**Kick-off memo: free-swimming robot for the lagoon swarm**

Our lagoon monitoring group needs a small autonomous underwater robot that swims between the seabed stations and the surface platforms, carrying their data. Our workshop will build 30 a year and look after them from a small boat.

**Fit and handling**
- The platform berths take a robot up to 600 mm long, 140 mm wide and 280 mm high.
- One person lifts it aboard: 8 kg at most.
- Each berth has two inductive charging pads, 55 mm apart on a level line. Each gives 24 V, 5 W and has a holding magnet. A full charge may take 12 hours.
- Our sensors weigh up to 0.3 kg and have M12 A-coded, 4-pin plugs. The robot must carry and power one.

**Duty**
- Depth 15 m, IP68.
- Cruise at 1 m/s, and turn on the spot in front of a berth.
- Wait at any depth for an hour without running a propeller, because the stations listen for sound.
- 4.5 hours on a charge at a mean draw of 15 W, from the 14.8 V packs that our bench chargers take.
- Exchange the swarm's blue and green light signals on all six sides, send and hear its sound signals, and sense its weak electric field out to about half a metre.

**Environment**
- Water from fresh to full sea salinity, with silt and drifting weed.
- It will sometimes run head-on into a timber pile at 1 m/s and must carry on.
- A damaged propeller must be changed on the boat without opening the hull.

**Cost**
- €4,000 a robot for parts and outside work, at 30 a year, with any tooling included.

Choice of processes and suppliers is open. Please come back with a layout, the main sizes, and a plain statement of what is proven on paper and what must be tested in water.

**Design reasoning**

## What depth and the narrow berth ask

At 15 m the water presses with 1025 × 9.81 × 15 = 0.151 MPa. I pump the hull down by 0.15 bar, so it carries 0.166 MPa.

A robot that hovers must weigh what it displaces. I settle on 6.775 litres, which is 6.945 kg in sea water.

| Question | Chosen | Set aside, and why |
|---|---|---|
| Hull section | Tall and flat, 100 × 240, 495 long | Round tube: with lamps 11 mm proud each side it can be 118 across, and 6.775 litres then needs 620 mm of length, even with blunt ends; the berth gives 600 |
| Turning | Tunnel thruster in the bow | Rudder: no force at standstill |
| Holding depth | Piston that changes the volume | Vertical thruster: it must keep running, and be heard |
| Torque through the hull | Magnetic coupling | Shaft seal: it rubs in silty water |
| Making the hull | Printed nylon | Injection moulds: three large tools for 30 sets |

## Steering with four motors and no fins

Two stern propellers sit 93 mm above and below the centre line. They turn opposite ways, so their torques cancel. Unequal thrust pitches the robot: 4.3 N × 93 mm = 0.40 N m. The centre of buoyancy should lie about 18 mm over the centre of mass, which resists with up to 6.945 × 9.81 × 0.018 = 1.23 N m. One propeller alone therefore pitches it about 19°.

The bow thruster is 203 mm ahead of the centre of mass. Its estimated 0.85 N turns the robot with 0.17 N m.

| Axis | Needs | Has |
|---|---|---|
| Stern propeller, each | 27 mN m at 3,000 rpm | motor 30 rated; coupling slips at 60 |
| Bow propeller | 4.2 + 0.4 mN m drag at 5,000 rpm | motor 5 rated; coupling slips at 9 |
| Piston | 450 N | 520 N rated |

The propeller motors aren't yet shown to suffice. The bow's has 8 % in hand on an estimate, and the stern's 10 % must still cover the drag of bushes and can. These torques must be measured before release; if they exceed the ratings, larger motors or lower speeds are needed.

## No shaft through the wall

Each stern motor turns a magnet inside a stainless can with a 1 mm wall. A second magnet ring sits in the propeller hub. The hub runs on a 16 mm collar ahead of the can and a 4 mm pin behind it, so nothing rubs the can. The stainless housing also leads the motor's heat to the water. If weed stops a propeller, the coupling slips at 60 mN m, the motor's peak, and the processor then stops the motor.

The bow motor sits in a similar pod in the tunnel. Pod, propeller and starboard guard come out together after two screws. A propeller drawn off to port pulls the pod along by its magnets, with an estimated 2 N, and only an O-ring would resist. So a bead of soft sealant bonds the pod to the starboard guard: on 54 mm² it need hold only 0.04 MPa, and it can be parted to change the motor.

## A piston that holds without power

A rolling diaphragm seals a 54 mm piston in a 63 mm bore. Its effective diameter is 58.5 mm, or 2,688 mm². The load at 15 m is 0.166 × 2,688 = 446 N, and 20 mm of stroke changes the volume by 54 cm³.

An M6 × 1 screw drives the piston. With poor grease (friction 0.2) it needs 450 N × 2.675 mm × tan 16.4° = 0.35 N m. The gear motor gives 0.22 N m, doubled by a 2:1 gear pair to about 0.42 after losses. The thread's helix is only 3.4°, so the screw locks itself and the motor runs only to correct the depth. At 32 rpm the full stroke takes 38 s.

## Three shells, two seams

The hull splits at x 203 and x 352, so the middle shell is open at both ends for loading. Bow and stern walls are 7 mm. The middle has 10 mm and three 8 mm ribs, because its flanks are the tallest. I estimate 5 MPa in the shells at depth, to be proved under pressure.

Each seam has a 12 mm spigot with a 3.5 mm O-ring. Groove and play leave 2.75 mm, a squeeze of 21 %. Printed faces are too rough to seal, so these are milled. Four M4 screws hold each seam. At depth the water presses on the area inside the O-ring, and so holds the bow seam shut with about 1.4 kN and the stern seam with 2.1 kN.

## Weight low down, trim from outside

Eight steel plates, 1.44 kg, hang under the battery on slotted holes, so they slide to level the robot. Two flooded wells in the starboard flank hold stainless discs on studs. Fresh water needs 6.775 × 25 = 169 g less; the discs weigh about 446 g in water. A sensor takes the place of discs from the bow well.

In a head-on knock the battery and keel push forward with an estimated 2.3 kN. Stops in the hull, 0.4 mm from the cradle, take this instead of its thin screw tab.

## Pieces, materials and processes

| Pieces | Material | Process, and what it asks |
|---|---|---|
| Shells, guards, propellers, light holders, microphone housing | PA12 | Powder printing; no tools, any undercut; shells sealed with epoxy and painted, their seal faces milled |
| Drive housings, motor pod, port flange, electrodes | Stainless 316 | Turning; pod and flange also milled; electrodes gold plated |
| Motor plates, gear plate | Aluminium 6061-T6 | Milling; flat plates |
| Piston, vacuum plug | Aluminium 6061-T6 | Turning and milling, anodised |
| Couplers, gears | Brass C360 | Turning; gears hobbed |
| Rotor shafts, lead screw | Stainless 303 | Turning; shafts ground, the screw's flat milled |
| Lead nut; cylinder; hub bushes; charging sleeves | Phosphor bronze; acetal; phenolic laminate; PVC | Turning |
| Diaphragm | NBR on fabric | Moulding, in a small tool |
| Board frame, battery cradle | Aluminium 5052-H32, 2 mm | Laser cutting and bending |
| Keel plates; trim discs | Steel S235, zinc plated; stainless 316 | Laser cutting |
| Nose arch | Stainless 316 wire, 4 mm | Bending |

Motors, couplings, bearings, seals, battery, loudspeakers, sensors and connectors are stock types.

## Signals, boards and wiring

Six light clusters, one per side, each carry two blue lamps, two green lamps and two receivers, one for each colour. Fourteen electrodes, two loudspeakers and a microphone do the rest. Two coils in the nose, 55 mm apart, match the berth.

Four boards stand on one frame: control, power, electric sense and motors. Each shell's leads end in its own sockets, five in all, each coded so that no plug fits a wrong one. The tails to bow and stern have 100 mm to spare.

## Putting it together, and getting back in

1. Fit and pot the fittings in each shell. Build the drives and piston unit on the bench.
2. Slide keel and battery, then the wired board frame, into the middle shell from astern.
3. Hold each end shell 80 mm off its seam, plug it in and screw it on.
4. Bond on the propeller guards, pump the hull down, watch the barometer for leaks, and trim in water.

A stern propeller comes off aft after one clip and a washer; the lower one is first turned so that the tow eye passes between two blades. The bow propeller comes off to port after its guard's two screws, a clip and a washer. The shells stay closed for both, and no seal is disturbed. Only a change of bow motor needs the whole thruster drawn out to starboard and unplugged. Its cable stub then leaves a 9 mm hole into the dry hull, which must be kept dry, pumped down again and leak-tested.

## Check against the brief

| Target | Verdict |
|---|---|
| 600 × 140 × 280 mm | Met: 524 × 121 × 251 over lamps and plugs |
| 8 kg | Met: 6.945 kg |
| 15 m, IP68 | To be tested |
| 1 m/s | To be tested; an estimated 4 N allows a drag coefficient of 0.41 on 18,850 mm² |
| Turn on the spot | To be tested |
| Wait an hour without propellers | To be tested; the piston locks, but the hull shrinks with depth, so the piston must correct now and then, and its motor's noise must be measured at a station |
| 4.5 h at 15 W, 14.8 V | To be tested: 14.8 × 5 Ah = 74 Wh gives 4.9 h on paper, but 4.5 h already takes 91 % of a new pack, so one that holds less than 67.5 Wh must be replaced. Whether its plug and balancer suit the bench chargers is still to be asked |
| Berth pads, charge in 12 h | Spacing met; the microphone reaches 8 mm ahead of the coils, so the pads must stand at least that far proud of the berth, which the group has yet to confirm (if they don't, the coils must be moved forward, as the nose arch and lamps stand ahead of them too); charge of about 9 h at 0.55 A to be tested |
| 0.3 kg sensor, M12 | Plug and weight met: the bow discs give up 300 g in water. The socket gives 5 V and up to 0.5 A, to be checked against the sensors. Level met on paper with a float: the sensor sits about 60 mm ahead of the discs, so 300 g alone would hang the robot 8° nose-down (0.3 × 60 / (6.945 × 18) = 0.144). A sensor of more than 150 g in water therefore carries a rigid foam float for the rest, at most 150 / (1.025 − 0.2) = 182 cm³ of foam of 0.2 g/cm³, whose drag and fit in the berth are to be tested. Moving 150 × 60 / 354 = 25 g of discs from the bow well to the stern well, 354 mm behind it, then levels the robot |
| Light, sound, electric field | Fitted; all ranges are to be tested. A blue filter holds back most green light, so one of the two receivers in each cluster has a green one, which leaves one for blue. The bow's plugs have no way to spare, but a cluster's five cores carry the two signals apart: a common 5 V, a return for each colour of lamp and one for each receiver make 1 + 2 + 2 = 5 |
| Fresh to sea water | Met on paper: with a sensor the discs give up at most 319 of their 446 g, which takes the float on a heavy one; see below |
| Silt and weed | To be tested: the hubs' plain bushes run in silty water, and their wear must be measured |
| Knock at 1 m/s | To be tested, once the load on the microphone housing, which meets the pile first, has been worked out |
| Propeller change, hull shut | Met: the stern propellers come off aft and the bow one to port. Drawn out to starboard with its thruster, the bow propeller would leave the 9 mm cable hole open during the change. So the port guard is screwed on instead of bedded in sealant; with it off, the 34 mm propeller passes out of the 36 mm tunnel and the cable stays in. The guard's screws mirror those to starboard and leave about 4 mm of wall beside the piston's flange |
| €4,000 at 30 a year | Not shown: printed shells, laser-cut sheet and stock motors avoid large tools, but quotes are needed before release, with the diaphragm's tool included |

Limits, and a question for the group:

- Both stern motors at 1 A each draw 30 W and empty the pack in about 2.5 h, so 4.5 h is for mixed duty.
- Soaked and crept, the hull may shrink by 28 cm³ at 15 m. The piston has about 36 cm³ outward from neutral before its limit switch acts, which leaves 8.
- A heavy sensor needs its float in fresh water too. Without it, the full 300 g in water would leave the discs 23 g short. The piston would have to make that up, which would leave it 13 cm³ outward. Even a new hull gives up about 14 at 15 m, so with this load the robot could not hover at full depth in fresh water. With the float the discs need give up only 150 + 169 = 319 g, about 260 g of it from the 300 g in the bow well. That gives the piston its 36 cm³ back and leaves the robot level.
- There is no drop weight. A flooded robot without power stays down, and must be recovered by its tow eye. Whether the group can live with that is open; if not, a buoy that carries up a line when the power fails must be added.

The model that follows shows the robot without a sensor; each float is cut to suit its sensor.

design.py (build123d, millimetres) builds the pieces and their assembly, and ends with product, the parts list, where each made piece names the folder of its shop programs. Its other words: bodies: what moves as one, the first standing still; joins: how the copies of a body hold; joints: a tree, each at 0 in the pose drawn; stops: copies that meet at the end of a range; couples: gears, screws, belts and cables; followers: pushed along until they touch; cables: drawn only; order: each copy with the way it comes from, and how far; show: about six seconds of the product at work; slings: cloth or cord fast to two bodies; yearly: how many are made in a year; spec: the ratings, loads, sizes and flows of such a product; drives: what moves each axis; tools: tool points with their payload; balances: it walks, flies, swims or balances. Part 1 of 4:

FILE: design.py
"""A fish-shaped underwater swarm robot with two stern propellers, a bow thruster and a buoyancy piston."""
import functools
import math

from build123d import *


# Hull: x runs aft from the nose, y to starboard, z up from the centre line
CENTRE_Z = 125.7  # the centre line above the lowest lamps
NOSE_X, BOW_SEAM, STERN_SEAM, TRANSOM_X = 2, 203, 352, 497
HULL_ROWS = [  # x, half width, half height, fullness (2 is an ellipse)
    (NOSE_X, 20, 36, 3.0), (25, 25.5, 52.5, 2.4), (55, 31, 69, 2.15), (100, 37.5, 86, 2.05), (150, 42.5, 99, 2.0),
    (BOW_SEAM, 46.5, 109, 2.0), (260, 49, 116, 2.05), (310, 50, 119, 2.15), (STERN_SEAM, 50, 120, 2.2)]
CREASE_Z, NECK_Z, PROP_Z = 65, 78, 93
STERN_ROWS = [  # x, half width, at the crease, the nacelle's foot (y, z), its half widths at neck, axis and shoulder, its top
    (STERN_SEAM, 50, 43.6, 42.9, 68, 40, 34, 20.6, 120), (376, 49.2, 42.9, 41, 67.6, 37, 31, 19.3, 119),
    (400, 47.5, 41.3, 37, 66.6, 30.5, 25.5, 16.8, 117.2), (424, 45.2, 39.2, 30, 66, 22.5, 19.8, 13.8, 113.5),
    (448, 42, 36.3, 21.5, 65.8, 13, 14.2, 10.2, 107.4), (472, 37.3, 31.3, 15, 65.7, 8, 10.5, 7.5, 103),
    (TRANSOM_X, 29, 20.5, 11, 65.6, 6, 8, 5.5, 100)]
NACELLE_END, PYLON_END, LEDGE_Z = 450, 465, 66.2
NOSE_ROUND, SEAM_EDGE = 3, 0.6
WALL, MIDDLE_WALL = 7, 10
ROOM_START = 23
SPIGOT_L, SPIGOT_WALL, SPIGOT_PLAY = 12, 6.5, 0.2  # spigots, grooves and sockets are milled
BOW_SPIGOT, STERN_SPIGOT, SPIGOT_END_R = (27, 96), (38, 112), 15  # half axes, inside the line of the hull screws
SEAL_CORD, SEAL_GROOVE_W, SEAL_GROOVE_DEEP = 3.5, 4.8, 2.55  # 21 % squeeze, 73 % fill
SOCKET_LEAD, SPIGOT_LEAD, LEAD_SLOPE = 1.4, 0.7, math.tan(math.radians(30))  # a socket's mouth is wider than its ring
KEY_D, KEY_L, KEY_Y = 3, 12, (37, 45)  # a dowel in each seam lets bow and stern go on one way up only
PRY_Z, PRY_NOTCH = 100, (2.5, 10, 4)  # to lever the shells apart, on the starboard side
BULKHEAD_T, RIB_T, RIB_X, RIB_CLEAR, STERN_RIB_X = 11, 8, (249, 277, 301), 1, 435  # the ribs leave a little more room than the stern opening
DECK_T, DECK_BAR_W, STRUT_D, BOW_STRUT = 8, 12, 14, (126, 57)  # struts between the flanks
DECK_BARS = ((BOW_SEAM - SPIGOT_L, BOW_SEAM + BULKHEAD_T), *((x - DECK_BAR_W / 2, x + DECK_BAR_W / 2) for x in RIB_X), (STERN_SEAM - BULKHEAD_T, STERN_SEAM + SPIGOT_L))
BOW_SCREW, STERN_SCREW, RECESS_LEAN = (30, 70), (31.5, 72.5), 2.2  # y, z; the long recesses lean in toward the nose
BOW_SCREW_SEAT, STERN_SCREW_SEAT, SCREW_RECESS = 191, 369, 10.5
GLUE_GAP = 0.2  # a side, in printed seats
TOW_EYE = (489.5, 493.5, -76, 3.5, 4)  # front x, hole x and z, hole, thickness

# Fittings
ELECTRODE_Z, BOW_ELECTRODE_X, MIDDLE_ELECTRODE_X = 85, 151, (232, 313)
ELECTRODE_D, ELECTRODE_RIM, ELECTRODE_H, ELECTRODE_TIP = 11.5, 3, 8.5, 1.5
ELECTRODE_SINK, ELECTRODE_STEM, ELECTRODE_STEM_L, SOLDER_CUP = 1, 4, 10, (1.5, 3)
ELECTRODE_KEYS, ELECTRODE_KEY, POTTING_CUP = (-3.5, -6.5), (3.2, 1.5), (8, 1.6)  # grooves and a cup for the epoxy
CLUSTER_L, CLUSTER_W, CLUSTER_T, CLUSTER_PLATE = 46, 30, 8, 3
CLUSTER_X, CLUSTER_Y, CLUSTER_Z, NOSE_CLUSTER_X = 311, 47, 112, 9
BAR_W, BAR_H, NOSE_BAR_L, RECEIVER_D, RECEIVER_Y = 15, 9.5, 34.5, 12.5, 7
END_BAR_ROUND, FLANK_BAR_ROUND, DIVIDER = 4, 1, (1, 2.5)
END_BRIM = (35, 2)  # on back and belly the plate lies in a notch that is open to both sides, and reaches out to the skin
LAMP_D, LAMP_L, LAMP_TILT, LAMP_X, LAMP_Y, LAMP_Z = 10, 13.5, 28, 14.5, 6.3, 1.2  # x and y of its leads
LAMP_KNEE, LEAD_W, LEAD_HALF_PITCH, LEAD_END = 1.2, 0.5, 1.27, 6.5
LAMP_REACH = LAMP_KNEE * math.sin(math.radians(LAMP_TILT))
LIGHT_BOARD, LIGHT_PADS_Y = (41.5, 25.5, 1), 10.5
RESIN_BED, BOARD_REST = 1, 2.5  # the board stands off the plate on a rest in each corner, so that resin covers both its faces
MIC_D, MIC_Z, MIC_FRONT, MIC_BACK = 24, 37, -8, 36
ARCH_D, ARCH_X, ARCH_Z, ARCH_STRUT, STRUT_W = 4, -4.5, 76, ((19.5, 71), (32, 47)), 5
ARCH_BENDS, ARCH_FLAT = ((20, 68), (90, 22)), 8  # radius and angle; the straight between them is for the bender's clamp
MIC_WALL, ARCH_END, STRUT_PLAY = 7, 92, 0.5
ARCH_SIN, ARCH_COS = math.sin(math.radians(ARCH_BENDS[0][1])), math.cos(math.radians(ARCH_BENDS[0][1]))
ARCH_RISE = ARCH_Z - MIC_Z - ARCH_BENDS[0][0] * ARCH_SIN - ARCH_FLAT * ARCH_COS - ARCH_BENDS[1][0] * (1 - ARCH_SIN)
ARCH_LEVEL = ARCH_X + ARCH_BENDS[0][0] * (1 - ARCH_COS) + ARCH_FLAT * ARCH_SIN + ARCH_BENDS[1][0] * ARCH_COS
DOCK_Y, DOCK_D, DOCK_L, DOCK_FAIRING_END = 27.5, 20, 10, 52
DOCK_FACE_T, DOCK_MAGNET_D, COIL_D, COIL_STEM, COIL_L = 1, 7, 17, 10, 24  # it charges by induction, so no live metal is wet
CHIN_X, CHIN_Z, CHIN_D, CHIN_L, CHIN_WAY = 99, -103.5, 29, 35, 18
SPEAKER_X, SPEAKER_Y, SPEAKER_TILT, SPEAKER_D, SPEAKER_T = 401, 47.2, 5, 57, 12
STATUS_X, PORT_X, PORT_SINK = 177, 381, 0.8
DEPTH_STEM_L = 6  # the depth sensor ends inside the wall, so that the upper drive comes out past it
LEAD_GROOVE = (37.4, 2.5)  # round each drive's way, for the lead of depth sensor or leak probe, which is tacked into it
PLUG_Z, PLUG_D, PLUG_H = -38, 15, 19
PLUG_STEM, PLUG_RELIEF, PLUG_GLAND = 9.6, (4.6, 1.6), (13, 1.6)  # M6, and an O-ring 8 x 2
PLUG_PILOT = (8, 1.3)  # the gland's inner wall, against which the water presses the ring
PLUG_THREAD_END = -PLUG_PILOT[1] - PLUG_RELIEF[1]
PLUG_FLATS, PLUG_FLATS_SPAN = 13, (1.5, 7.5)  # for a spanner; the pump's hose goes on the round beyond them
VALVE_D, VALVE_L, VALVE_SEAT, PLUG_WAY = 6, 10, 7, 2  # the hull is pumped down to 0.15 bar under the air outside, which keeps the diaphragm in its roll; a barometer on the control board watches it

# Stern drive, measured aft from the motor's face. A magnetic coupling carries the torque across the housing's thin can,
# so no shaft passes through the hull
DRIVE_X = 412
MOTOR_D, MOTOR_L, MOTOR_HOLES, MOTOR_PILOT = 22, 47, 17, 10
PLATE_T, PLATE_D, PLATE_LUG, PLATE_HEEL, PLATE_CORNER = 4, 32, (11, -18), 26, 5
PLATE_PILOT, PLATE_PILOT_END, PILOT_PLAY = 23, 5.2, 0.02  # the plate is piloted in the housing and screwed to it, so motor and bearing stay in line whatever the print does
HOUSING_START, HOUSING_END, HOUSING_D, HOUSING_BORE, HOUSING_FLANGE, HOUSING_BOLTS = PLATE_T, 58, 24, 16, (32, 4), 27.5
HEEL_PAD_TOP, HEEL_PAD_H, FLANGE_CLEAR = 10, 1, 0.5  # the unit seats by the plate's heel alone, on a pad that is milled with the land
HOUSING_SEAL_X, HOUSING_GROOVE = 13, (21, 2.7)  # for an O-ring 21 x 2
NACELLE_BORE, NACELLE_LEAD, NACELLE_LAND_END = 24.1, 1, 22  # the milled land for that ring, and its lead-in
CAN_D, CAN_BORE, CAN_END, CAN_FLOOR = 14, 12, 76, 74.8  # the wall between the magnets, which nothing rubs
HUB_JOURNAL_D, HUB_JOURNAL_END = 16, 65.3  # the hub's bush runs on a collar ahead of it
BEARING_X, BEARING_D, BEARING_W, HOUSING_STEP, BEARING_PLAY = 49, 13, 5, 45.5, 0.02  # ball bearing 624, a sliding fit behind a cone
SEAT_END = BEARING_X + BEARING_W + 1  # the bearing floats: the motor alone locates the shaft along its axis
SHAFT_D, SHAFT_START, SHAFT_PLAY, SHAFT_FLAT = 4, 14, 0.02, 0.5
COUPLER_X, COUPLER_D, COUPLER_L, COUPLER_SCREW = 6, 12, 17, 4.5
MAGNET_X, MAGNET_L, INNER_MAGNET_D, OUTER_MAGNET = 65.8, 8, 11, (15, 20)
HUB_BUSH_L, HUB_END, PIN_END, CLIP_X, CLIP_GROOVE = 7.5, 82.25, 86, 84, (3.2, 0.65)  # DIN 6799
PROP_D, PROP_PITCH, PROP_X, BLADE_EDGE = 51, 35, 68, 0.9  # 4.3 N for 27 mN m at 3000 rpm from rest; 2 N at 1 m/s
PROP_CHORDS = ((7, 17), (13, 21), (19, 25), (26, 24))  # radius, chord
GUARD_R, GUARD_FRONT, GUARD_BACK, GUARD_HOLE, GUARD_BAND = 30, 64, 90, 2, (14, 0.6)
GUARD_T = 3  # thick enough to print and take a knock
FOOT_FRONT, FOOT_BACK, FOOT_Y, FOOT_Z, FOOT_T, FOOT_ROUND = 43, 54, 35, 60, 7, 4
TENON_Y, TENON_Z = (25, 31.5), 52

# Bow thruster, along y, with a magnetic coupling of the same kind
TUNNEL_X, TUNNEL_D, TUNNEL_THROAT, GRILLE_D, GRILLE_IN, GRILLE_OUT = 75, 36, 30, 42, 22, 31
SPOKE_T, SPOKE_ANGLES, GRILLE_HUB, WIRE_SPOKE_Y = 1.6, (270, 150, 30), 5.5, 28.2
# Pod, propeller and starboard guard come out as one after two screws, with the hull shut
EAR_R, EAR_D, EAR_T, GUARD_PLAY = 26, 9, 5, 0.4
WIRE_SPOKE_W, WIRE_R, WIRE_LUG_D, WIRE_WAY = 5.6, 28.5, 12, (2.4, 3)  # the hollow spoke ends in a lug, which turns the leads inboard
STUB_BORE, STUB_LEAD, STUB_END, STUB_GROOVE, STUB_SEAL_Y, STUB_BOSS_Y = 9, 0.6, 14.5, 6.6, 18.8, 13  # the lug's stub passes the hull in an O-ring 6.5 x 1.5
STUB_SOCKET, STUB_SOCKET_SUNK, STUB_PLUG = (3.4, 4.4, 6), 2, (2.8, 3.8, 4)  # socket and plug are drawn out through the bore
STUB_PLUG_Y = STUB_END + STUB_SOCKET_SUNK - STUB_SOCKET[2]
SMALL_GROOVE_W, SEAL_PLAY = 2, 0.1  # with 20 % squeeze a cord of 1.5 fills it by 74 %
POD_D, POD_BORE, POD_END, POD_SHOULDER, POD_MOTOR_FACE, POD_MOTOR_D, POD_MOTOR_L = 19.5, 16.05, 26, -6, -3, 16, 24
POD_LAND, POD_LAND_START, POD_GROOVE, POD_SEAL_Y = 16.6, 21, 14.2, 23.6  # for an O-ring 14 x 1.5; the motor passes its land untouched
POD_DOG_CIRCLE, POD_DOG_H, POD_DOG_HOLE, POD_TOOTH = 13, 1.5, (2.5, 1.8), (3, 1.5)  # two dogs key the motor to the pod, two teeth the pod to the guard
POD_CAN_D, POD_CAN_BORE, POD_CAN_END, POD_CAN_FLOOR, POD_PIN_D, POD_PIN_END = 10.4, 8.8, -16.5, -15.2, 3, -27
POD_JOURNAL_D, POD_JOURNAL_END, POD_BUSH_L = 11, -10, 3.6  # the hub runs on this collar and on the pin, with magnets and blades between the two
POD_MAGNET_Y, POD_MAGNET_L, POD_INNER_D, POD_OUTER = -14.3, 4, 8, (12, 16)
POD_CLIP_Y, POD_CLIP_GROOVE, POD_PIN_SEAT = -22.5, (2.3, 0.65), -23.8  # DIN 6799
BOW_PROP_D, BOW_PROP_PITCH, BOW_PROP_Y, BOW_HUB_END = 34, 13, -10.8, -21  # 0.85 N for 4.2 mN m at 5000 rpm; bushes and can take 0.4 more
BOW_PROP_CHORDS = ((6, 12), (12, 15), (17.5, 14))

# Buoyancy unit, along y: a gear motor, a pair of gears and a lead screw move the piston
PORT_AXIS_X, FLANGE_FACE, FLANGE_T, FLANGE_D, FLANGE_BOLTS, FLANGE_SCREWS = 150, -37.5, 4, 90, 80, 6
FLANGE_SEAT = FLANGE_FACE + FLANGE_T
BEAD_GROOVE, BEAD_GROOVE_DEEP, FLANGE_SINK = (66.6, 73.8), 2.4, 7.9
SKIN_T, BEAD, BEAD_T, ROLL_Y = 1, (67.6, 72.2), 3, -21
STROKE_OUT, STROKE_IN = 10, 10  # 54 cm3 in all; at its outermost the crown stays within the hull's lines
CYLINDER_D, CYLINDER_BORE, GUIDE_BORE, REAR_BORE, GUIDE_START = 67, 63, 54.2, 56.4, -12.5
PISTON_FACE, PISTON_D, PISTON_LIP, PISTON_CROWN, PISTON_ROUND = -29, 54, (56, 3), 2.5, 2
GEAR_PLATE_Y, GEAR_PLATE_T, GEAR_PLATE_BOLTS, GEAR_PLATE_ANGLES, KEY_ANGLE = 20, 4, 61.4, (45, 135, 225, 315), 180
PISTON_REAR = GEAR_PLATE_Y - STROKE_IN
GUIDE_END = PISTON_REAR - PISTON_LIP[1] - STROKE_OUT
LEAD_D, LEAD_PITCH, LEAD_TIP, LEAD_THREAD_END, LEAD_RELIEF, LEAD_ROOM = 6, 1, -16, 11, 4.6, 9  # M6, packed with MoS2 grease
COLLAR_Y, COLLAR_D, JOURNAL_D, SCREW_BUSH_D = 13.5, 12, 6, 8
THRUST_T, NUT_D, NUT_L, NUT_END, NUT_PRESS, NUT_RECESS = 4.5, 12, 12, 3, 0.04, 13  # thrust bearing F6-12M
MODULE, PINION_TEETH, WHEEL_TEETH, BACKLASH = 0.5, 22, 44, 0.06
GEAR_Y, GEAR_HUB_L, GEAR_W, PINION_HUB, WHEEL_HUB, PINION_BORE = 25.1, 5, 4, 9, 14, 3
PINION_BEARING, PINION_SEAT = (7, 3), (7.05, 2.5)  # ball bearing 683 next to the teeth, bonded in once the motor is on, and clear of its pilot
GEAR_CENTRES = MODULE * (PINION_TEETH + WHEEL_TEETH) / 2
GEAR_MOTOR_D, GEAR_MOTOR_L, GEAR_MOTOR_HOLES, GEAR_MOTOR_PILOT, MOTOR_POCKET = 16, 36, 12, 6, (25, 17.5)
ROD_X, ROD_D, ROD_L, ROD_SEAT, ROD_HOLE = 19, 4, 35, 3.98, (4.2, 32)
POT_Y, POT_D, POT_L, POT_HOLE = -18, 9.5, 31, (11, 28)
MAGNET_Y, MAGNET_HOLE, SWITCH_D, SWITCH_PITCH, SWITCH_L, SWITCH_HEAD = 4.5, (4.1, 2.3), 4, 0.5, 5, 2
SWITCH_BEYOND = 2  # a switch feels the magnet from 2.5 away, so half a millimetre before the hard stop
SWITCH_Y = (MAGNET_Y - STROKE_OUT - SWITCH_BEYOND, MAGNET_Y + STROKE_IN + SWITCH_BEYOND)
LEAD_HOLE, GEAR_PLATE_TAP = (11, GEAR_CENTRES, 4.1), (7, 9)  # the motor's leads; depth of thread and of hole

# Frame, keel and boards
SHEET_T, BEND_R, TRAY_START, TRAY_END, FRAME_SLOTS = 2, 2, 216, 364, (263, 297, 335)
FRAME_LOW, FRAME_TOP, FRAME_TAB, FRAME_SCREW_Y, FRAME_TIES = 1, 87, (5, 17, 20), 13, ((249, 284, 319, 354), 78.5)
CRADLE_Z, CRADLE_W, CRADLE_TAB, CRADLE_SCREW_Y, RAIL_Y = -45, 49, (-20, -2, 4), (-15, -6), 22.8
BATTERY, STRAP_X, STRAP_W, STRAP_T = (135, 42, 35), (244, 326), 4.8, 1.2
PAD_T, END_PAD, BATTERY_PLAY, CRADLE_LIP = 2, (18, 24), 0.5, (38, 30)
BATTERY_X = TRAY_END - PAD_T - BATTERY_PLAY - BATTERY[0] / 2
LIP_X = BATTERY_X - BATTERY[0] / 2 - PAD_T  # the face that stops the pack in a knock on the nose
KEEL_T, KEEL_L, KEEL_X, KEEL_STUDS, KEEL_STUD_L, KEEL_SLOT_W, KEEL_GAP = 5, 140.4, 290.5, (258, 316), 55, 5.4, 2
KEEL_WIDTHS, KEEL_STACK = {"Wide": 42, "Middle": 32, "Narrow": 24}, ("Wide",) * 3 + ("Middle",) * 3 + ("Narrow",) * 2  # from the top; all clear the stern opening by 1.8 a side
KEEL_SLOT_L = {"Wide": 16, "Middle": 16, "Narrow": 11}  # shifted right aft, the narrow plates stop short of the lower motor
KEEL_CORNER = {"Wide": 6, "Middle": 3, "Narrow": 3}  # and the wide ones pass between the cradle's stops
CRADLE_STOP_Y, CRADLE_STOP_GAP = (20.6, 24.2), 0.4
FRONT_STOPS = ((LIP_X - SHEET_T, 14, 8), (LIP_X + BEND_R, 19.6, 2))  # for the cradle's lip and its shoulders: the face that is stopped, inner y, top over the middle of the floor
LOOM_H, LOOM_L, LOOM_NOSE, LOOM_PLUG_L, LOOM_PITCH, LOOM_Y = 7, 14, 6, 12, 2, 26.5  # the middle shell's two sockets stand in the stern opening
LOOM_CODES = {"bow port": ("A", 9, -6), "bow starboard": ("B", 9, 6), "port": ("C", 9, -3), "starboard": ("D", 9, 3), "stern": ("E", 10, 0)}  # coding, ways in a row, place of its rib
LOOM_W = {name: LOOM_PITCH * (ways + 1) for name, (_, ways, _) in LOOM_CODES.items()}
LOOM_Z, LOOM_SHELVES, SHELF_T = 44, (160, 396), 6
TRUNK_Y, TRUNK_Z, TRUNK_D = 29.5, 9, 7  # the middle shell's leads run through an eye in each rib
STANDOFF_L, STANDOFF_STUD = {-1: 7, 1: 6}, 5  # to port and to starboard
BOARD_T, BOARD_H, BOARD_Z, BOARD_HOLE, BOARD_EDGE = 1.6, 66, 43, 3.2, 4
BOARDS = {"Control board": (263, 88, -1), "Power board": (335, 50, -1), "Sense board": (263, 88, 1), "Motor board": (335, 50, 1)}  # middle x, length, side
SOCKETS = {  # on each board, from its middle, as its parts face the viewer
    "Control board": {"nose lights": (-28, 28), "top lights": (-14, 28), "port lights": (0, 28), "starboard lights": (14, 28), "stern lights": (28, 28),
                      "bottom lights": (37, 17), "depth": (37, 6), "logic supply": (37, -4), "motor signals": (24, -28), "sense signals": (2, -28),
                      "leaks": (-14, -28), "chin": (-27, -28), "piston place": (-37, -17), "outer limit": (-37, -8), "inner limit": (-37, 1), "status": (-37, 10), "charging": (37, -13)},
    "Power board": {"battery": (17, -17), "thermistor": (21, 2), "dock": (-21, -20), "charging": (-21, -7), "reed": (-10, 28), "motor rail": (11, 16), "logic rail": (-16, 16)},
    "Sense board": {"bow electrodes": (26, 28), "middle electrodes": (-6, 28), "microphone": (37, 4), "port speaker": (-37, 10), "starboard speaker": (-37, -4), "sense signals": (-2, -28)},
    "Motor board": {"upper motor": (-19, 15), "lower motor": (-19, -9), "bow motor": (19, 15), "piston motor": (19, -9), "motor rail": (-11, 4), "motor signals": (0, -28)}}
REED_AT, LEAK_AT, LEAK_PROBE = (263, 0, 104), (263, 0, -104), (19, 8, 2)
SUMP_AT, SUMP = (376, 0, -111.5), (24, 11)  # the bottom cluster parts the bilge, so the stern has a probe of its own, in a sump under the lower motor

# Trim: two flooded wells in the starboard flank hold stainless discs, which are changed from outside
# With these it hangs level and neutral in sea water with the piston 4 mm in: 16 cm3 are left to dive, and 38 to rise from 15 m, where the hull gives up 28 at most
# Discs come out for fresher water, and from the bow well for a sensor on the chin
TRIM_D, TRIM_HOLE, TRIM_T, TRIM_WASHER_T, TRIM_STUD_L, TRIM_INSERT = 40, 6, 8, 1.5, (55, 40), (6, 10)
WELL_D, WELL_WALL, WELL_STRUT = 41, 6, 18
TRIM_WELLS, TRIM_STACKS = ((98, -14, -46), (452, 6, -26)), ((4, 2), (1, 6))  # the middle of each floor; its weights and washers

CORNERS = ((-1, 1), (1, 1), (-1, -1), (1, -1))
SUBTRACT, INTERSECT = Mode.SUBTRACT, Mode.INTERSECT


# ---------------------------------------------------------------- features

def rod(d, start, end, mode=Mode.ADD):
    """A cylinder along z."""
    with Locations((0, 0, (start + end) / 2)):
        Cylinder(d / 2, abs(end - start), mode=mode)


def bore(d, start, end):
    rod(d, start, end, SUBTRACT)


def block(xs, ys, zs, mode=Mode.ADD):
    with Locations(tuple(sum(span) / 2 for span in (xs, ys, zs))):
        Box(*(abs(b - a) for a, b in (xs, ys, zs)), mode=mode)


def prism(flats, start, end, mode=Mode.ADD):
    """A hexagon along z."""
    with BuildSketch(Plane.XY.offset(start)) as hexagon:
        RegularPolygon(flats / 2, 6, major_radius=False)
    extrude(hexagon.sketch, end - start, mode=mode)


def outline(plane, points):
    with BuildSketch(plane) as shape:
        with BuildLine():
            Polyline(*points, close=True)
        make_face()
    return shape.sketch


def turned(*steps, mode=Mode.ADD):
    """A body of revolution about z through (diameter, z)."""
    revolve(outline(Plane.XZ, [(d / 2, z) for d, z in steps]), Axis.Z, mode=mode)


def oval_arcs(axes, less=0):
    """Four arcs, so that a smaller oval runs parallel to it."""
    wide, high, end = axes[0] - less, axes[1] - less, SPIGOT_END_R - less
    side = (wide ** 2 - end ** 2 + (high - end) ** 2) / (2 * (wide - end))
    y, z = (side - wide) * end / (side - end), (high - end) * side / (side - end)
    return [arc for s in (1, -1) for arc in (((s * y, -s * z), (s * wide, 0), (s * y, s * z)), ((s * y, s * z), (0, s * high), (-s * y, s * z)))]


def oval(x, axes, less=0):
    with BuildSketch(Plane.YZ.offset(x)) as shape:
        with BuildLine():
            for arc in oval_arcs(axes, less):
                ThreePointArc(*arc)
        make_face()
    return shape.sketch


def sink(d, z, way):
    """A countersink of 90 degrees whose mouth lies at z and looks along way."""
    with Locations(Pos(0, 0, z) * Rot(0 if way < 0 else 180, 0, 0)):
        Cone(d / 2, 0.5, d / 2 - 0.5, align=(Align.CENTER, Align.CENTER, Align.MIN), mode=SUBTRACT)


def frame(origin, z_dir, x_dir=None):
    return Location(Plane(origin, x_dir=x_dir, z_dir=z_dir))


def polar(r, angle):
    return r * math.cos(math.radians(angle)), r * math.sin(math.radians(angle))


def along_x(y, z, x=0):
    """z aft, y up."""
    return frame((x, y, z), (1, 0, 0), (0, 1, 0))


def along_y(x):
    """z to starboard, x aft, y down."""
    return frame((x, 0, 0), (0, 1, 0), (1, 0, 0))


# ---------------------------------------------------------------- the hull's lines

def row_at(rows, x):
    """The row at x, on smooth curves through the given ones."""
    k = max(i for i in range(len(rows) - 1) if i == 0 or rows[i][0] <= x)

    def slope(i, c):
        j = min(max(i, 1), len(rows) - 2)
        (x0, v0), (x1, v1), (x2, v2) = ((r[0], r[c]) for r in rows[j - 1:j + 2])
        first, second = (v1 - v0) / (x1 - x0), (v2 - v1) / (x2 - x1)
        return first + (second - first) * (2 * rows[i][0] - x0 - x1) / (x2 - x0)

    h = rows[k + 1][0] - rows[k][0]
    t = (x - rows[k][0]) / h
    return [(1 + 2 * t) * (1 - t) ** 2 * rows[k][c] + t * (1 - t) ** 2 * h * slope(k, c) + t * t * (3 - 2 * t) * rows[k + 1][c]
            + t * t * (t - 1) * h * slope(k + 1, c) for c in range(1, len(rows[0]))]


def hull_section(x, wall=0):
    wide, high, n = row_at(HULL_ROWS, x)
    lean = math.hypot(1, row_at(HULL_ROWS, x + 1)[1] - high)
    points = []
    for k in range(24):
        c, s = polar(1, 15 * k - 30)
        r = (abs(c) ** n + abs(s) ** n) ** (-1 / n)
        points.append((x, (wide - wall) * r * c, (high - wall * lean) * r * s))
    return Face(Wire([Edge.make_spline([Vector(p) for p in points], periodic=True, parameters=list(range(25)))]))


def hull_sections(start, end, count, wall=0):
    return [hull_section(start + (end - start) * k / (count - 1), wall) for k in range(count)]


def flank(x, side, wall=0):
    """The stern's flank, from crease to crease."""
    wide, crease = row_at(STERN_ROWS, x)[:2]
    heights = (-1, -0.5, 0, 0.5, 1)
    points = [Vector(x, side * (wide - wall - (wide - crease) * abs(h) ** 2.3), side * h * (CREASE_Z - wall)) for h in heights]
    return Edge.make_spline(points, parameters=list(heights))


def stern_section(x):
    _, crease, foot_y, foot_z, neck, waist, shoulder, top = row_at(STERN_ROWS, x)
    half = [(foot_y, foot_z), (neck, NECK_Z), (waist, PROP_Z), (shoulder, PROP_Z + 0.7 * (top - PROP_Z))]
    arch = [*half, (0, top), *((-y, z) for y, z in half[::-1])]
    edges = []
    for s in (1, -1):
        points = [Vector(x, s * y, s * z) for y, z in arch]
        edges += [flank(x, s), Edge.make_line((x, s * crease, s * CREASE_Z), points[0]),
                  Edge.make_spline(points, parameters=[0, 12, 27, 46, 65, 84, 103, 118, 130]), Edge.make_line(points[-1], (x, -s * crease, s * CREASE_Z))]
    return Face(Wire(edges))


def tail_room_section(x):
    a, b = flank(x, 1, WALL), flank(x, -1, WALL)
    return Face(Wire([a, Edge.make_line(a @ 1, b @ 0), b, Edge.make_line(b @ 1, a @ 0)]))


def on_skin(x, z, side, sunk=0):
    """A place on the skin with z outward; side 0 is on the back or the belly."""
    def level(px, py, pz):
        wide, high, n = row_at(HULL_ROWS, px)
        return abs(py / wide) ** n + abs(pz / high) ** n

    wide, high, n = row_at(HULL_ROWS, x)
    p = Vector(x, side * wide * (1 - abs(z / high) ** n) ** (1 / n), z) if side else Vector(x, 0, math.copysign(high, z))
    out = Vector(*(level(*(p + d)) - level(*(p - d)) for d in (Vector(0.1, 0, 0), Vector(0, 0.1, 0), Vector(0, 0, 0.1)))).normalized()
    return frame(p - out * sunk, out, Vector(1, 0, 0) - out * out.X)


# ---------------------------------------------------------------- places

BOW_ELECTRODES = [*(on_skin(BOW_ELECTRODE_X, v * ELECTRODE_Z, s, ELECTRODE_SINK) for s, v in CORNERS), *(on_skin(BOW_ELECTRODE_X, v, 0, ELECTRODE_SINK) for v in (1, -1))]
MIDDLE_ELECTRODES = [on_skin(x, v * ELECTRODE_Z, s, ELECTRODE_SINK) for x in MIDDLE_ELECTRODE_X for s, v in CORNERS]
ELECTRODES = BOW_ELECTRODES + MIDDLE_ELECTRODES
CLUSTERS = {  # z outward, x along the plate
    "nose": frame((NOSE_CLUSTER_X, 0, 0), (-1, 0, 0), (0, 0, -1)), "stern": frame((TRANSOM_X + 1, 0, 0), (1, 0, 0), (0, 0, -1)),
    "top": frame((CLUSTER_X, 0, CLUSTER_Z), (0, 0, 1), (1, 0, 0)), "bottom": frame((CLUSTER_X, 0, -CLUSTER_Z), (0, 0, -1), (1, 0, 0)),
    "port": frame((CLUSTER_X, -CLUSTER_Y, 0), (0, -1, 0), (1, 0, 0)), "starboard": frame((CLUSTER_X, CLUSTER_Y, 0), (0, 1, 0), (-1, 0, 0))}
CLUSTER_WAY = (0, 8, 0)  # where the lead passes through the hull
LAMP_SEAT = Pos(0, LAMP_REACH, LAMP_Z) * Rot(-LAMP_TILT, 0, 0)  # a lamp leans toward its own +y
END_LAMPS = [Pos(u * LAMP_X, v * LAMP_Y) * Rot(0, 0, 90 - 90 * v) for u in (-1, 1) for v in (-1, 1)]  # two blue, then two green
FLANK_LAMPS = [Pos(u * LAMP_X, v * LAMP_Y) * Rot(0, 0, -90 * u) for v in (1, -1) for u in (-1, 1)]
LAMPS = [[place * lamp for lamp in (FLANK_LAMPS if name in ("port", "starboard") else END_LAMPS)] for name, place in CLUSTERS.items()]
RECEIVERS = [Pos(0, v * RECEIVER_Y, BAR_H) for v in (-1, 1)]  # blue, then green
SPEAKERS = [Pos(SPEAKER_X, s * SPEAKER_Y, 0) * Rot(0, 0, -s * SPEAKER_TILT) * frame((0, 0, 0), (0, s, 0), (-s, 0, 0)) for s in (-1, 1)]
STATUS = on_skin(STATUS_X, 1, 0, 1)
DEPTH_PORT = Pos(PORT_X, 0, row_at(STERN_ROWS, PORT_X)[-1] - PORT_SINK)
VACUUM_PORT = along_x(0, PLUG_Z, TRANSOM_X)
DOCKS = [along_x(s * DOCK_Y, 0) for s in (-1, 1)]
MIC, CHIN = along_x(0, MIC_Z), along_x(0, CHIN_Z, CHIN_X)
NACELLES = [Rot(turn, 0, 0) * along_x(0, PROP_Z, DRIVE_X) for turn in (0, 180)]
PLATE_LUGS = [Pos(s * PLATE_LUG[0], PLATE_LUG[1], 0) for s in (-1, 1)]
TUNNEL, PORT = along_y(TUNNEL_X), along_y(PORT_AXIS_X)
FLANGE_HOLES = [Pos(*polar(FLANGE_BOLTS / 2, 90 + k * 360 / FLANGE_SCREWS)) for k in range(FLANGE_SCREWS)]
GEAR_PLATE_HOLES = [Pos(*polar(GEAR_PLATE_BOLTS / 2, a)) for a in GEAR_PLATE_ANGLES]
GEAR_MOTOR_SCREWS = [Pos(s * GEAR_MOTOR_HOLES / 2, GEAR_CENTRES) for s in (-1, 1)]
MOTOR_SCREWS, HOUSING_SCREWS = ([Pos(*polar(circle / 2, a + turn)) for a in (90, 210, 330)] for circle, turn in ((MOTOR_HOLES, 0), (HOUSING_BOLTS, 60)))
POD_DOGS = [Pos(s * POD_DOG_CIRCLE / 2, 0) for s in (-1, 1)]
BOW_SCREWS = [along_x(s * BOW_SCREW[0], v * BOW_SCREW[1]) for s, v in CORNERS]
BOW_RECESSES = [along_x(s * BOW_SCREW[0], v * BOW_SCREW[1], BOW_SCREW_SEAT - 4) * Rot(0, s * RECESS_LEAN, 0) for s, v in CORNERS]
STERN_SCREWS = [along_x(s * STERN_SCREW[0], v * STERN_SCREW[1]) for s, v in CORNERS]
TRAY_SCREWS = [along_x(y, 0, TRAY_END) for y in (*CRADLE_SCREW_Y, FRAME_SCREW_Y)]
BOARD_PLACES = {name: frame((x, side * (SHEET_T / 2 + STANDOFF_L[side]), BOARD_Z), (0, side, 0), (-side, 0, 0)) for name, (x, _, side) in BOARDS.items()}
FLIP = Rot(180, 0, 0)
WELLS = [frame(floor, (0, 1, 0), (1, 0, 0)) for floor in TRIM_WELLS]
KEYS = [along_x(y, 0, seam) for y, seam in zip(KEY_Y, (BOW_SEAM, STERN_SEAM))]
PRY_NOTCHES = [on_skin(seam, v * PRY_Z, 1) for seam in (BOW_SEAM, STERN_SEAM) for v in (1, -1)]
WIRE_SPOKE = Rot(0, 0, SPOKE_ANGLES[0])
STUB, EARS = WIRE_SPOKE * Pos(WIRE_R, 0), [Rot(0, 0, angle) * Pos(EAR_R, 0) for angle in SPOKE_ANGLES[1:]]
LOOMS = {  # each socket's back, with z toward its plug
    **{name: along_x(s * (LOOM_W[name] / 2 + 0.5), LOOM_Z + LOOM_H / 2, LOOM_SHELVES[0]) for name, s in (("bow port", -1), ("bow starboard", 1))},
    **{name: along_x(s * LOOM_Y, (DECK_T + LOOM_W[name]) / 2, DECK_BARS[-1][0] + 1) * Rot(0, 0, s * 90) for name, s in (("port", -1), ("starboard", 1))},
    "stern": frame((LOOM_SHELVES[1] + LOOM_L, 0, LOOM_Z + LOOM_H / 2), (-1, 0, 0), (0, -1, 0))}


def board_holes(length):
    return [(u * (length / 2 - BOARD_EDGE), v * (BOARD_H / 2 - BOARD_EDGE)) for u, v in CORNERS]


POSTS = [(x + u, BOARD_Z + v) for x, length, side in BOARDS.values() if side < 0 for u, v in board_holes(length)]


# ---------------------------------------------------------------- shells

@functools.cache
def electrode_seat():
    """Spot face, cup and hole; the water presses the electrode onto its shoulder."""
    with BuildPart() as seat:
        rod(ELECTRODE_D + 0.6, 0, 5)
        rod(POTTING_CUP[0], -POTTING_CUP[1], 0)
        rod(ELECTRODE_STEM + 2 * GLUE_GAP, -ELECTRODE_STEM_L - 1, 0)
    return seat.part


@functools.cache
def cluster_seat():
    with BuildPart() as seat:
        half_l, half_w = CLUSTER_L / 2 + GLUE_GAP, CLUSTER_W / 2 + GLUE_GAP
        block((-half_l, half_l), (-half_w, half_w), (-CLUSTER_T, 15))
        with Locations(CLUSTER_WAY):
            rod(4, -CLUSTER_T - 9, -CLUSTER_T)  # potted
    return seat.part


def cluster_boss():
    block((-CLUSTER_L / 2 - 4.5, CLUSTER_L / 2 + 4.5), (-CLUSTER_W / 2 - 4.5, CLUSTER_W / 2 + 4.5), (-CLUSTER_T - 5, 15), SUBTRACT)


def brim_seat(half_width):
    block((-CLUSTER_L / 2 - GLUE_GAP, CLUSTER_L / 2 + GLUE_GAP), (-half_width, half_width), (-END_BRIM[1] - GLUE_GAP, 15), SUBTRACT)


def lug(d, reach, start, end, mode=Mode.ADD):
    """A round-ended tab of a tunnel guard, from its ring out along x to the origin."""
    rod(d, start, end, mode)
    block((GRILLE_D / 2 - 2 - reach, 0), (-d / 2, d / 2), (start, end), mode)


def well_boss(place):
    """A trim well's wall, and a strut from its floor to the port flank, left standing in the room."""
    with Locations(place):
        bore(WELL_D + 2 * WELL_WALL, -WELL_WALL, 60)
        bore(WELL_STRUT, -60, 0)


def well(place):
    with Locations(place):
        bore(WELL_D, 0, 60)
        bore(TRIM_INSERT[0], -TRIM_INSERT[1] - 1, 0)


def shelves(x):
    """Two struts between the flanks; the upper one carries the loom's sockets."""
    for v in (1, -1):
        block((x, x + LOOM_L), (-60, 60), (v * (LOOM_Z - SHELF_T), v * LOOM_Z), SUBTRACT)


def socket(seam, way, axes):
    """The bore of an end shell for the middle shell's spigot, with its lead-in."""
    loft([oval(seam, axes, -SPIGOT_PLAY - SOCKET_LEAD), oval(seam + way * SOCKET_LEAD / LEAD_SLOPE, axes, -SPIGOT_PLAY)], mode=SUBTRACT)
    extrude(oval(seam, axes, -SPIGOT_PLAY), SPIGOT_L + 1, (way, 0, 0), mode=SUBTRACT)


@functools.cache
def make_bow_shell():
    room_end = BOW_SEAM - SPIGOT_L - 0.5
    plate_back = GEAR_PLATE_Y + GEAR_PLATE_T
    with BuildPart() as room:
        loft(hull_sections(ROOM_START, room_end, 8, WALL))
        with Locations(TUNNEL):
            bore(GRILLE_D + 10, -50, 50)
            with Locations(STUB):
                bore(WIRE_LUG_D + 10, STUB_BOSS_Y, 50)
            with Locations(*EARS):
                bore(EAR_D + 10, GRILLE_IN - 11, 50)
                bore(EAR_D + 10, -50, 11 - GRILLE_IN)
        with Locations(PORT):
            bore(FLANGE_D + 10, -60, FLANGE_SEAT + 5.5)
            bore(FLANGE_D, -60, FLANGE_SEAT + 12)
            bore(CYLINDER_D + 8, GEAR_PLATE_Y, 60)
        with Locations(*BOW_RECESSES):
            bore(SCREW_RECESS + 9, -130, 10)
        with Locations(*BOW_ELECTRODES):
            bore(15, 1 - ELECTRODE_STEM_L, 5)
        with Locations(STATUS):
            bore(14, -9, 5)
        with Locations(MIC):
            bore(MIC_D + 8, 0, MIC_BACK + 4)
        with Locations(along_x(0, ARCH_Z)):
            bore(ARCH_D + 9, ARCH_LEVEL, ARCH_END + 5)
        well_boss(WELLS[0])
        shelves(LOOM_SHELVES[0])
        with Locations(Pos(0, 0, BOW_STRUT[1]) * along_y(BOW_STRUT[0])):
            bore(STRUT_D, -50, 50)
    with BuildPart() as fairing:
        with BuildSketch(Plane.XZ):
            with BuildLine():
                Polyline((2, DOCK_FAIRING_END), (0, DOCK_FAIRING_END), (0, DOCK_L), (DOCK_D / 2, DOCK_L))
                TangentArc((DOCK_D / 2, DOCK_L), (2, DOCK_FAIRING_END), tangent=(-0.02, 1))
            make_face()
        revolve(axis=Axis.Z)
    with BuildPart() as chin:
        with BuildSketch(Plane.XZ):
            with BuildLine():
                Polyline((0, CHIN_L), (0, 0), (CHIN_D / 2, 0))
                Spline((CHIN_D / 2, 0), (CHIN_D / 2 - 0.8, 14), (CHIN_D / 2 - 5, 27), (0, CHIN_L), tangents=((0, 1), (-1, 0)))
            make_face()
        revolve(axis=Axis.Z)
        with BuildSketch(Plane.XZ.offset(-5)):  # its pylon
            with Locations((0, 15)):
                Ellipse(6, 12)
        extrude(amount=-16)
    with BuildPart() as port:  # the seats of flange, cylinder and gear plate
        turned((0, -60), (FLANGE_D + 0.6, -60), (FLANGE_D + 0.6, FLANGE_SEAT), (CYLINDER_D + 0.4, FLANGE_SEAT), (CYLINDER_D + 0.4, GEAR_PLATE_Y - 1),
               (CYLINDER_D + 2, GEAR_PLATE_Y - 0.5), (CYLINDER_D + 0.4, GEAR_PLATE_Y + 0.8), (CYLINDER_D + 0.4, plate_back), (56, plate_back), (56, 31), (48, 33), (0, 33))
        for y, hub in ((0, WHEEL_HUB), (GEAR_CENTRES, PINION_HUB)):
            with Locations((0, y)):
                rod(hub + 4, plate_back, GEAR_Y + GEAR_W + GEAR_HUB_L + 1)
        with Locations(*FLANGE_HOLES):
            rod(5, FLANGE_SEAT, FLANGE_SEAT + 9)
        block((-10, 14), (-42, -20), (plate_back + 1, 31))  # window for the leads
        with Locations(polar(GEAR_PLATE_BOLTS / 2, KEY_ANGLE)):
            bore(2.6, plate_back - 3, plate_back)  # the peg that clocks the unit
    with BuildPart() as gland:  # milled land and lead-in for the thruster's stub
        turned((0, STUB_BOSS_Y - 1), (STUB_BORE, STUB_BOSS_Y - 1), (STUB_BORE, GRILLE_IN - STUB_LEAD / LEAD_SLOPE), (STUB_BORE + 2 * STUB_LEAD, GRILLE_IN), (0, GRILLE_IN))
    with BuildPart() as shell:
        loft(hull_sections(NOSE_X, BOW_SEAM, 11))
        fillet(shell.faces().sort_by(Axis.X)[0].edges(), NOSE_ROUND)
        with Locations(*DOCKS):
            add(fairing.part)
        with Locations(CHIN):
            add(chin.part)
        add(room.part, mode=SUBTRACT)
        socket(BOW_SEAM, -1, BOW_SPIGOT)
        with Locations(PORT):
            add(port.part, mode=SUBTRACT)
        with Locations(TUNNEL):
            bore(TUNNEL_D, -GRILLE_IN, GRILLE_IN)
            bore(GRILLE_D + 2 * GUARD_PLAY, -50, -GRILLE_IN)
            bore(GRILLE_D + 2 * GUARD_PLAY, GRILLE_IN, 50)  # the thruster's seat
            with Locations(STUB):
                lug(WIRE_LUG_D + 2 * GUARD_PLAY, WIRE_R, GRILLE_IN, 50, SUBTRACT)
                add(gland.part, mode=SUBTRACT)
            with Locations(*EARS):
                lug(EAR_D + 2 * GUARD_PLAY, EAR_R, GRILLE_IN, 50, SUBTRACT)
                bore(4, GRILLE_IN - 7, GRILLE_IN)
                lug(EAR_D + 2 * GUARD_PLAY, EAR_R, -50, -GRILLE_IN, SUBTRACT)
                bore(4, -GRILLE_IN, 7 - GRILLE_IN)
        well(WELLS[0])
        with Locations(KEYS[0]):
            bore(KEY_D + 0.5, -KEY_L / 2 - 1, 0)
        for (s, _), recess in zip(CORNERS, BOW_RECESSES):
            with Locations(recess):
                bore(SCREW_RECESS + 0.3, -125, 0)
                block((0, s * 15), (-SCREW_RECESS / 2 - 0.15, SCREW_RECESS / 2 + 0.15), (-125, 0), SUBTRACT)
        for (s, _), screw in zip(CORNERS, BOW_SCREWS):
            with Locations(screw):
                bore(SCREW_RECESS, BOW_SCREW_SEAT - 5, BOW_SCREW_SEAT)
                block((0, s * 15), (-SCREW_RECESS / 2, SCREW_RECESS / 2), (BOW_SCREW_SEAT - 5, BOW_SCREW_SEAT), SUBTRACT)
                bore(4.5, BOW_SCREW_SEAT, BOW_SEAM)
        with Locations(*BOW_ELECTRODES):
            add(electrode_seat(), mode=SUBTRACT)
        with Locations(CLUSTERS["nose"]):
            add(cluster_seat(), mode=SUBTRACT)
            block((-CLUSTER_L / 2 + 2, CLUSTER_L / 2 - 2), (-CLUSTER_W / 2 - 1.2, CLUSTER_W / 2 + 1.2), (3, 15), SUBTRACT)
            block((-BAR_W / 2 - GLUE_GAP, BAR_W / 2 + GLUE_GAP), (-DOCK_Y, DOCK_Y), (-0.2, 15), SUBTRACT)
        with Locations(*DOCKS):
            bore(DOCK_D + 0.4, -1, DOCK_L)
            bore(COIL_STEM + 2 * GLUE_GAP, DOCK_L, COIL_L + 0.3)
            bore(5, DOCK_L, COIL_L + 8)
        with Locations(along_y(COIL_L + 5)):
            bore(4.5, -DOCK_Y, DOCK_Y)  # the coils' leads, potted
        with Locations(MIC):
            bore(MIC_D + 2 * GLUE_GAP, 0, MIC_BACK)
            bore(3, MIC_BACK, MIC_BACK + 6)
            block((-ARCH_D / 2 - 0.3, ARCH_D / 2 + 0.3), (0, 25), (0, MIC_BACK - 1), SUBTRACT)
        with Locations(along_x(0, ARCH_Z)):
            bore(ARCH_D + 2 * GLUE_GAP, ARCH_LEVEL, ARCH_END + 0.5)
        with Locations(CHIN):
            bore(16.3, 0, 12.5)
            bore(11, 12.5, CHIN_WAY + 4)
        with Locations((CHIN_X + CHIN_WAY, 0, CHIN_Z)):
            bore(6, 0, 24)
        with Locations(STATUS):
            bore(8.3, -5, 3)
            bore(4, -11, -5)
    return shell.part


@functools.cache
def make_middle_shell():
    start, end = BOW_SEAM + BULKHEAD_T, STERN_SEAM - BULKHEAD_T
    with BuildPart() as room:
        loft(hull_sections(start, end, 5, MIDDLE_WALL))
        with BuildSketch(*(Plane.YZ.offset(x - RIB_T / 2) for x in RIB_X)):
            Rectangle(120, 260)
            with BuildLine():
                for arc in oval_arcs(STERN_SPIGOT, SPIGOT_WALL - RIB_CLEAR):
                    ThreePointArc(*arc)
            make_face(mode=SUBTRACT)
        extrude(amount=RIB_T, mode=SUBTRACT)
        with Locations(*(CLUSTERS[name] for name in ("top", "bottom", "port", "starboard"))):
            cluster_boss()
        for x, y, z in (REED_AT, LEAK_AT):
            block((x - 12, x + 12), (-20, 20), (z, z * 1.2), SUBTRACT)
    with BuildPart() as passage:  # the room, open through both spigots, less deck, rails and fingers
        add(room.part)
        extrude(oval(BOW_SEAM - SPIGOT_L - 1, BOW_SPIGOT, SPIGOT_WALL), SPIGOT_L + 1 + BULKHEAD_T)
        extrude(oval(end, STERN_SPIGOT, SPIGOT_WALL), SPIGOT_L + 1 + BULKHEAD_T)
        for bar in DECK_BARS:
            block(bar, (-60, 60), (-DECK_T / 2, DECK_T / 2), SUBTRACT)
        block((start, end), (-5, 5), (-DECK_T / 2, DECK_T / 2), SUBTRACT)
        with Locations(*(along_x(s * TRUNK_Y, TRUNK_Z, x) for x in RIB_X for s in (-1, 1))):
            bore(TRUNK_D + 4, -RIB_T / 2, RIB_T / 2)
            rod(TRUNK_D, -RIB_T / 2, RIB_T / 2)
        for s in (-1, 1):
            block((start, TRAY_END - 2), (s * RAIL_Y, s * 29), (CRADLE_Z - 5, CRADLE_Z + SHEET_T + 4), SUBTRACT)
        for x in (*RIB_X[:2], end + RIB_T / 2):
            block((x - RIB_T / 2, x + RIB_T / 2), (-4.5, 4.5), (FRAME_TOP - 5, 115), SUBTRACT)
        block((TRAY_START - 0.5, TRAY_END + 1), (-SHEET_T / 2 - 0.25, SHEET_T / 2 + 0.25), (FRAME_LOW, FRAME_TOP + 0.4))
        block((TRAY_START - 0.5, TRAY_END + 1), (-CRADLE_W / 2 - 0.25, CRADLE_W / 2 + 0.25), (CRADLE_Z, CRADLE_Z + SHEET_T + 0.4))
        floor = CRADLE_Z + SHEET_T / 2
        for s in (-1, 1):  # stops ahead of the cradle, which take keel and battery in a knock on the nose
            for face, y, top in FRONT_STOPS:
                block((start, face - CRADLE_STOP_GAP), (s * y, s * 29), (floor - 2, floor + top), SUBTRACT)
    with BuildPart() as shell:
        loft(hull_sections(BOW_SEAM, STERN_SEAM, 6))
        chamfer([e for f in shell.faces().filter_by(Plane.YZ) for e in f.edges()], SEAM_EDGE)
        for seam, way, axes in ((BOW_SEAM, -1, BOW_SPIGOT), (STERN_SEAM, 1, STERN_SPIGOT)):
            extrude(oval(seam, axes), (SPIGOT_L - SEAL_GROOVE_W) / 2, (way, 0, 0))
            extrude(oval(seam + way * (SPIGOT_L - SEAL_GROOVE_W) / 2, axes, SEAL_GROOVE_DEEP), SEAL_GROOVE_W, (way, 0, 0))
            extrude(oval(seam + way * (SPIGOT_L + SEAL_GROOVE_W) / 2, axes), (SPIGOT_L - SEAL_GROOVE_W) / 2 - SPIGOT_LEAD / LEAD_SLOPE, (way, 0, 0))
            loft([oval(seam + way * (SPIGOT_L - SPIGOT_LEAD / LEAD_SLOPE), axes), oval(seam + way * SPIGOT_L, axes, SPIGOT_LEAD)])
        add(passage.part, mode=SUBTRACT)
        with Locations(*(CLUSTERS[name] for name in ("top", "bottom", "port", "starboard"))):
            add(cluster_seat(), mode=SUBTRACT)
        with Locations(CLUSTERS["top"], CLUSTERS["bottom"]):
            brim_seat(CLUSTER_W)
        with Locations(*MIDDLE_ELECTRODES):
            add(electrode_seat(), mode=SUBTRACT)
        with Locations(*BOW_SCREWS):
            bore(5, BOW_SEAM, BOW_SEAM + 9)
        with Locations(*STERN_SCREWS):
            bore(5, STERN_SEAM - 9, STERN_SEAM)
        with Locations(*TRAY_SCREWS):
            bore(4, -7, 0)
        with Locations(*KEYS):
            bore(KEY_D + 0.1, -KEY_L / 2, KEY_L / 2)
        with Locations(*PRY_NOTCHES):
            Box(2 * PRY_NOTCH[0], PRY_NOTCH[1], 2 * PRY_NOTCH[2], mode=SUBTRACT)
    return shell.part

@functools.cache
def make_stern_shell():
    room_start, wall_x = STERN_SEAM + SPIGOT_L + 0.5, DRIVE_X + PLATE_T + HEEL_PAD_H
    with BuildPart() as room:
        loft([tail_room_section(room_start + (TRANSOM_X - WALL - room_start) * k / 5) for k in range(6)])
        loft([oval(room_start, STERN_SPIGOT, 1), oval(wall_x, (26, 107))])
        with Locations(*NACELLES):
            rod(PLATE_D + 1.4, room_start - DRIVE_X, wall_x - DRIVE_X)
            rod(LEAD_GROOVE[0], PORT_X - DRIVE_X - LEAD_GROOVE[1] / 2, PORT_X - DRIVE_X + LEAD_GROOVE[1] / 2)
            block((-PLATE_D / 2 - 0.6, PLATE_D / 2 + 0.6), (-PLATE_HEEL - 0.6, 0), (room_start - DRIVE_X, wall_x - DRIVE_X))
            block((-PLATE_D / 2, PLATE_D / 2), (-PLATE_HEEL, -HEEL_PAD_TOP), (PLATE_T, wall_x - DRIVE_X), SUBTRACT)
        with Locations(SUMP_AT):
            block((-SUMP[0] / 2, SUMP[0] / 2), (-SUMP[1] / 2, SUMP[1] / 2), (0, 5))
        well_boss(WELLS[1])
        shelves(LOOM_SHELVES[1])
        with BuildSketch(Plane.YZ.offset(STERN_RIB_X)):  # a rib round the flanks
            Rectangle(120, 2 * CREASE_Z)
            RectangleRounded(54, 2 * (CREASE_Z - WALL - 6), 12, mode=SUBTRACT)
        extrude(amount=RIB_T, mode=SUBTRACT)
        with Locations(*STERN_SCREWS):
            bore(SCREW_RECESS + 8, STERN_SEAM, wall_x - 1)
        with Locations(*SPEAKERS):
            bore(SPEAKER_D + 9, -SPEAKER_T - 5, 5)
        with Locations(along_y(SPEAKER_X)):
            bore(16, -40, 40)  # a strut between the flanks
        with Locations(CLUSTERS["stern"]):
            cluster_boss()
        with Locations(VACUUM_PORT):
            bore(17, -13, 0)
        for s, v in CORNERS:
            block((DRIVE_X + FOOT_FRONT - 5, DRIVE_X + FOOT_BACK + 5), (s * (TENON_Y[0] - 5), s * 50), (v * (TENON_Z - 5), v * 70), SUBTRACT)
    with BuildPart() as nacelle:  # room for a drive housing's flange, lead-in and land
        seat, end = HOUSING_START + HOUSING_FLANGE[1] + FLANGE_CLEAR, PYLON_END + 2 - DRIVE_X
        turned((0, PLATE_T - 1), (HOUSING_FLANGE[0] + 0.4, PLATE_T - 1), (HOUSING_FLANGE[0] + 0.4, seat), (NACELLE_BORE + 2 * NACELLE_LEAD, seat), (NACELLE_BORE, seat + NACELLE_LEAD / LEAD_SLOPE),
               (NACELLE_BORE, NACELLE_LAND_END), (HOUSING_D + 0.4, NACELLE_LAND_END), (HOUSING_D + 0.4, end), (0, end))
    with BuildPart() as shell:
        loft([stern_section(STERN_SEAM + (TRANSOM_X - STERN_SEAM) * k / 8) for k in range(9)])
        for v in (1, -1):
            steps = [(NACELLE_END, 130), (NACELLE_END, PROP_Z - 6), (PYLON_END - 1, PROP_Z - 11), (PYLON_END, LEDGE_Z + 5), (PYLON_END + 6, LEDGE_Z), (TRANSOM_X + 1, LEDGE_Z), (TRANSOM_X + 1, 130)]
            extrude(outline(Plane.XZ, [(x, v * z) for x, z in steps]), 30, both=True, mode=SUBTRACT)
        front, eye_x, eye_z, eye_d, eye_t = TOW_EYE
        with BuildSketch(Plane.XZ):
            with Locations((eye_x, (eye_z - 4 - CREASE_Z + 4) / 2)):
                RectangleRounded(2 * (eye_x - front) - 1.2, 4 - eye_z - CREASE_Z + 4, 1.5)
            with Locations((eye_x, eye_z)):
                Circle(eye_d / 2, mode=SUBTRACT)
        extrude(amount=eye_t / 2, both=True)
        add(room.part, mode=SUBTRACT)
        socket(STERN_SEAM, 1, STERN_SPIGOT)
        well(WELLS[1])
        with Locations(KEYS[1]):
            bore(KEY_D + 0.5, 0, KEY_L / 2 + 1)
        with Locations(*NACELLES):
            add(nacelle.part, mode=SUBTRACT)
            with Locations(*PLATE_LUGS):
                bore(4, PLATE_T, PLATE_T + 7.5)
        with Locations(*STERN_SCREWS):
            bore(SCREW_RECESS, STERN_SCREW_SEAT, 440)
            bore(4.5, STERN_SEAM, STERN_SCREW_SEAT)
        with Locations(*SPEAKERS):
            bore(SPEAKER_D + 0.6, -SPEAKER_T, 6)
            with Locations((0, 14)):
                bore(4, -SPEAKER_T - 7, -SPEAKER_T)  # potted
        with Locations(CLUSTERS["stern"]):
            add(cluster_seat(), mode=SUBTRACT)
            brim_seat(END_BRIM[0] / 2 + GLUE_GAP)
        with Locations(DEPTH_PORT):
            bore(12.4, 0, 3)
            bore(8.3, -12, 0)
        with Locations(VACUUM_PORT):
            bore(PLUG_GLAND[0], -PLUG_GLAND[1], 0)
            bore(7, -10.5, 0)
            bore(4, -14, 0)
        foot = (DRIVE_X + FOOT_FRONT - GLUE_GAP, DRIVE_X + FOOT_BACK + GLUE_GAP)
        for s, v in CORNERS:
            block(foot, (s * TENON_Y[0], s * 50), (v * FOOT_Z, v * 70), SUBTRACT)
            block(foot, (s * (TENON_Y[0] - GLUE_GAP), s * (TENON_Y[1] + GLUE_GAP)), (v * (TENON_Z - 0.4), v * 70), SUBTRACT)
        floor = CRADLE_Z + SHEET_T / 2
        for s in (-1, 1):  # stops behind the cradle, which take the keel's weight in a knock
            block((TRAY_END - BEND_R + CRADLE_STOP_GAP, room_start), (s * CRADLE_STOP_Y[0], s * CRADLE_STOP_Y[1]), (floor - 2, floor + 2))
            block((room_start, room_start + 12), (s * CRADLE_STOP_Y[0], s * 43), (floor - 5, floor + 5))
    return shell.part


@functools.cache
def make_hull_seal(axes):
    with BuildPart() as seal:
        for arc in oval_arcs(axes, SEAL_GROOVE_DEEP - SEAL_CORD / 2):
            with BuildLine() as path:
                ThreePointArc(*arc)
            with BuildSketch(Plane(path.line @ 0, x_dir=(0, 0, 1), z_dir=path.line % 0)):
                Circle(SEAL_CORD / 2)
            sweep(path=path.line)
    return seal.part


# ---------------------------------------------------------------- bought fastenings

def hex_socket(flats, top, deep):
    prism(flats, top - deep, top, SUBTRACT)
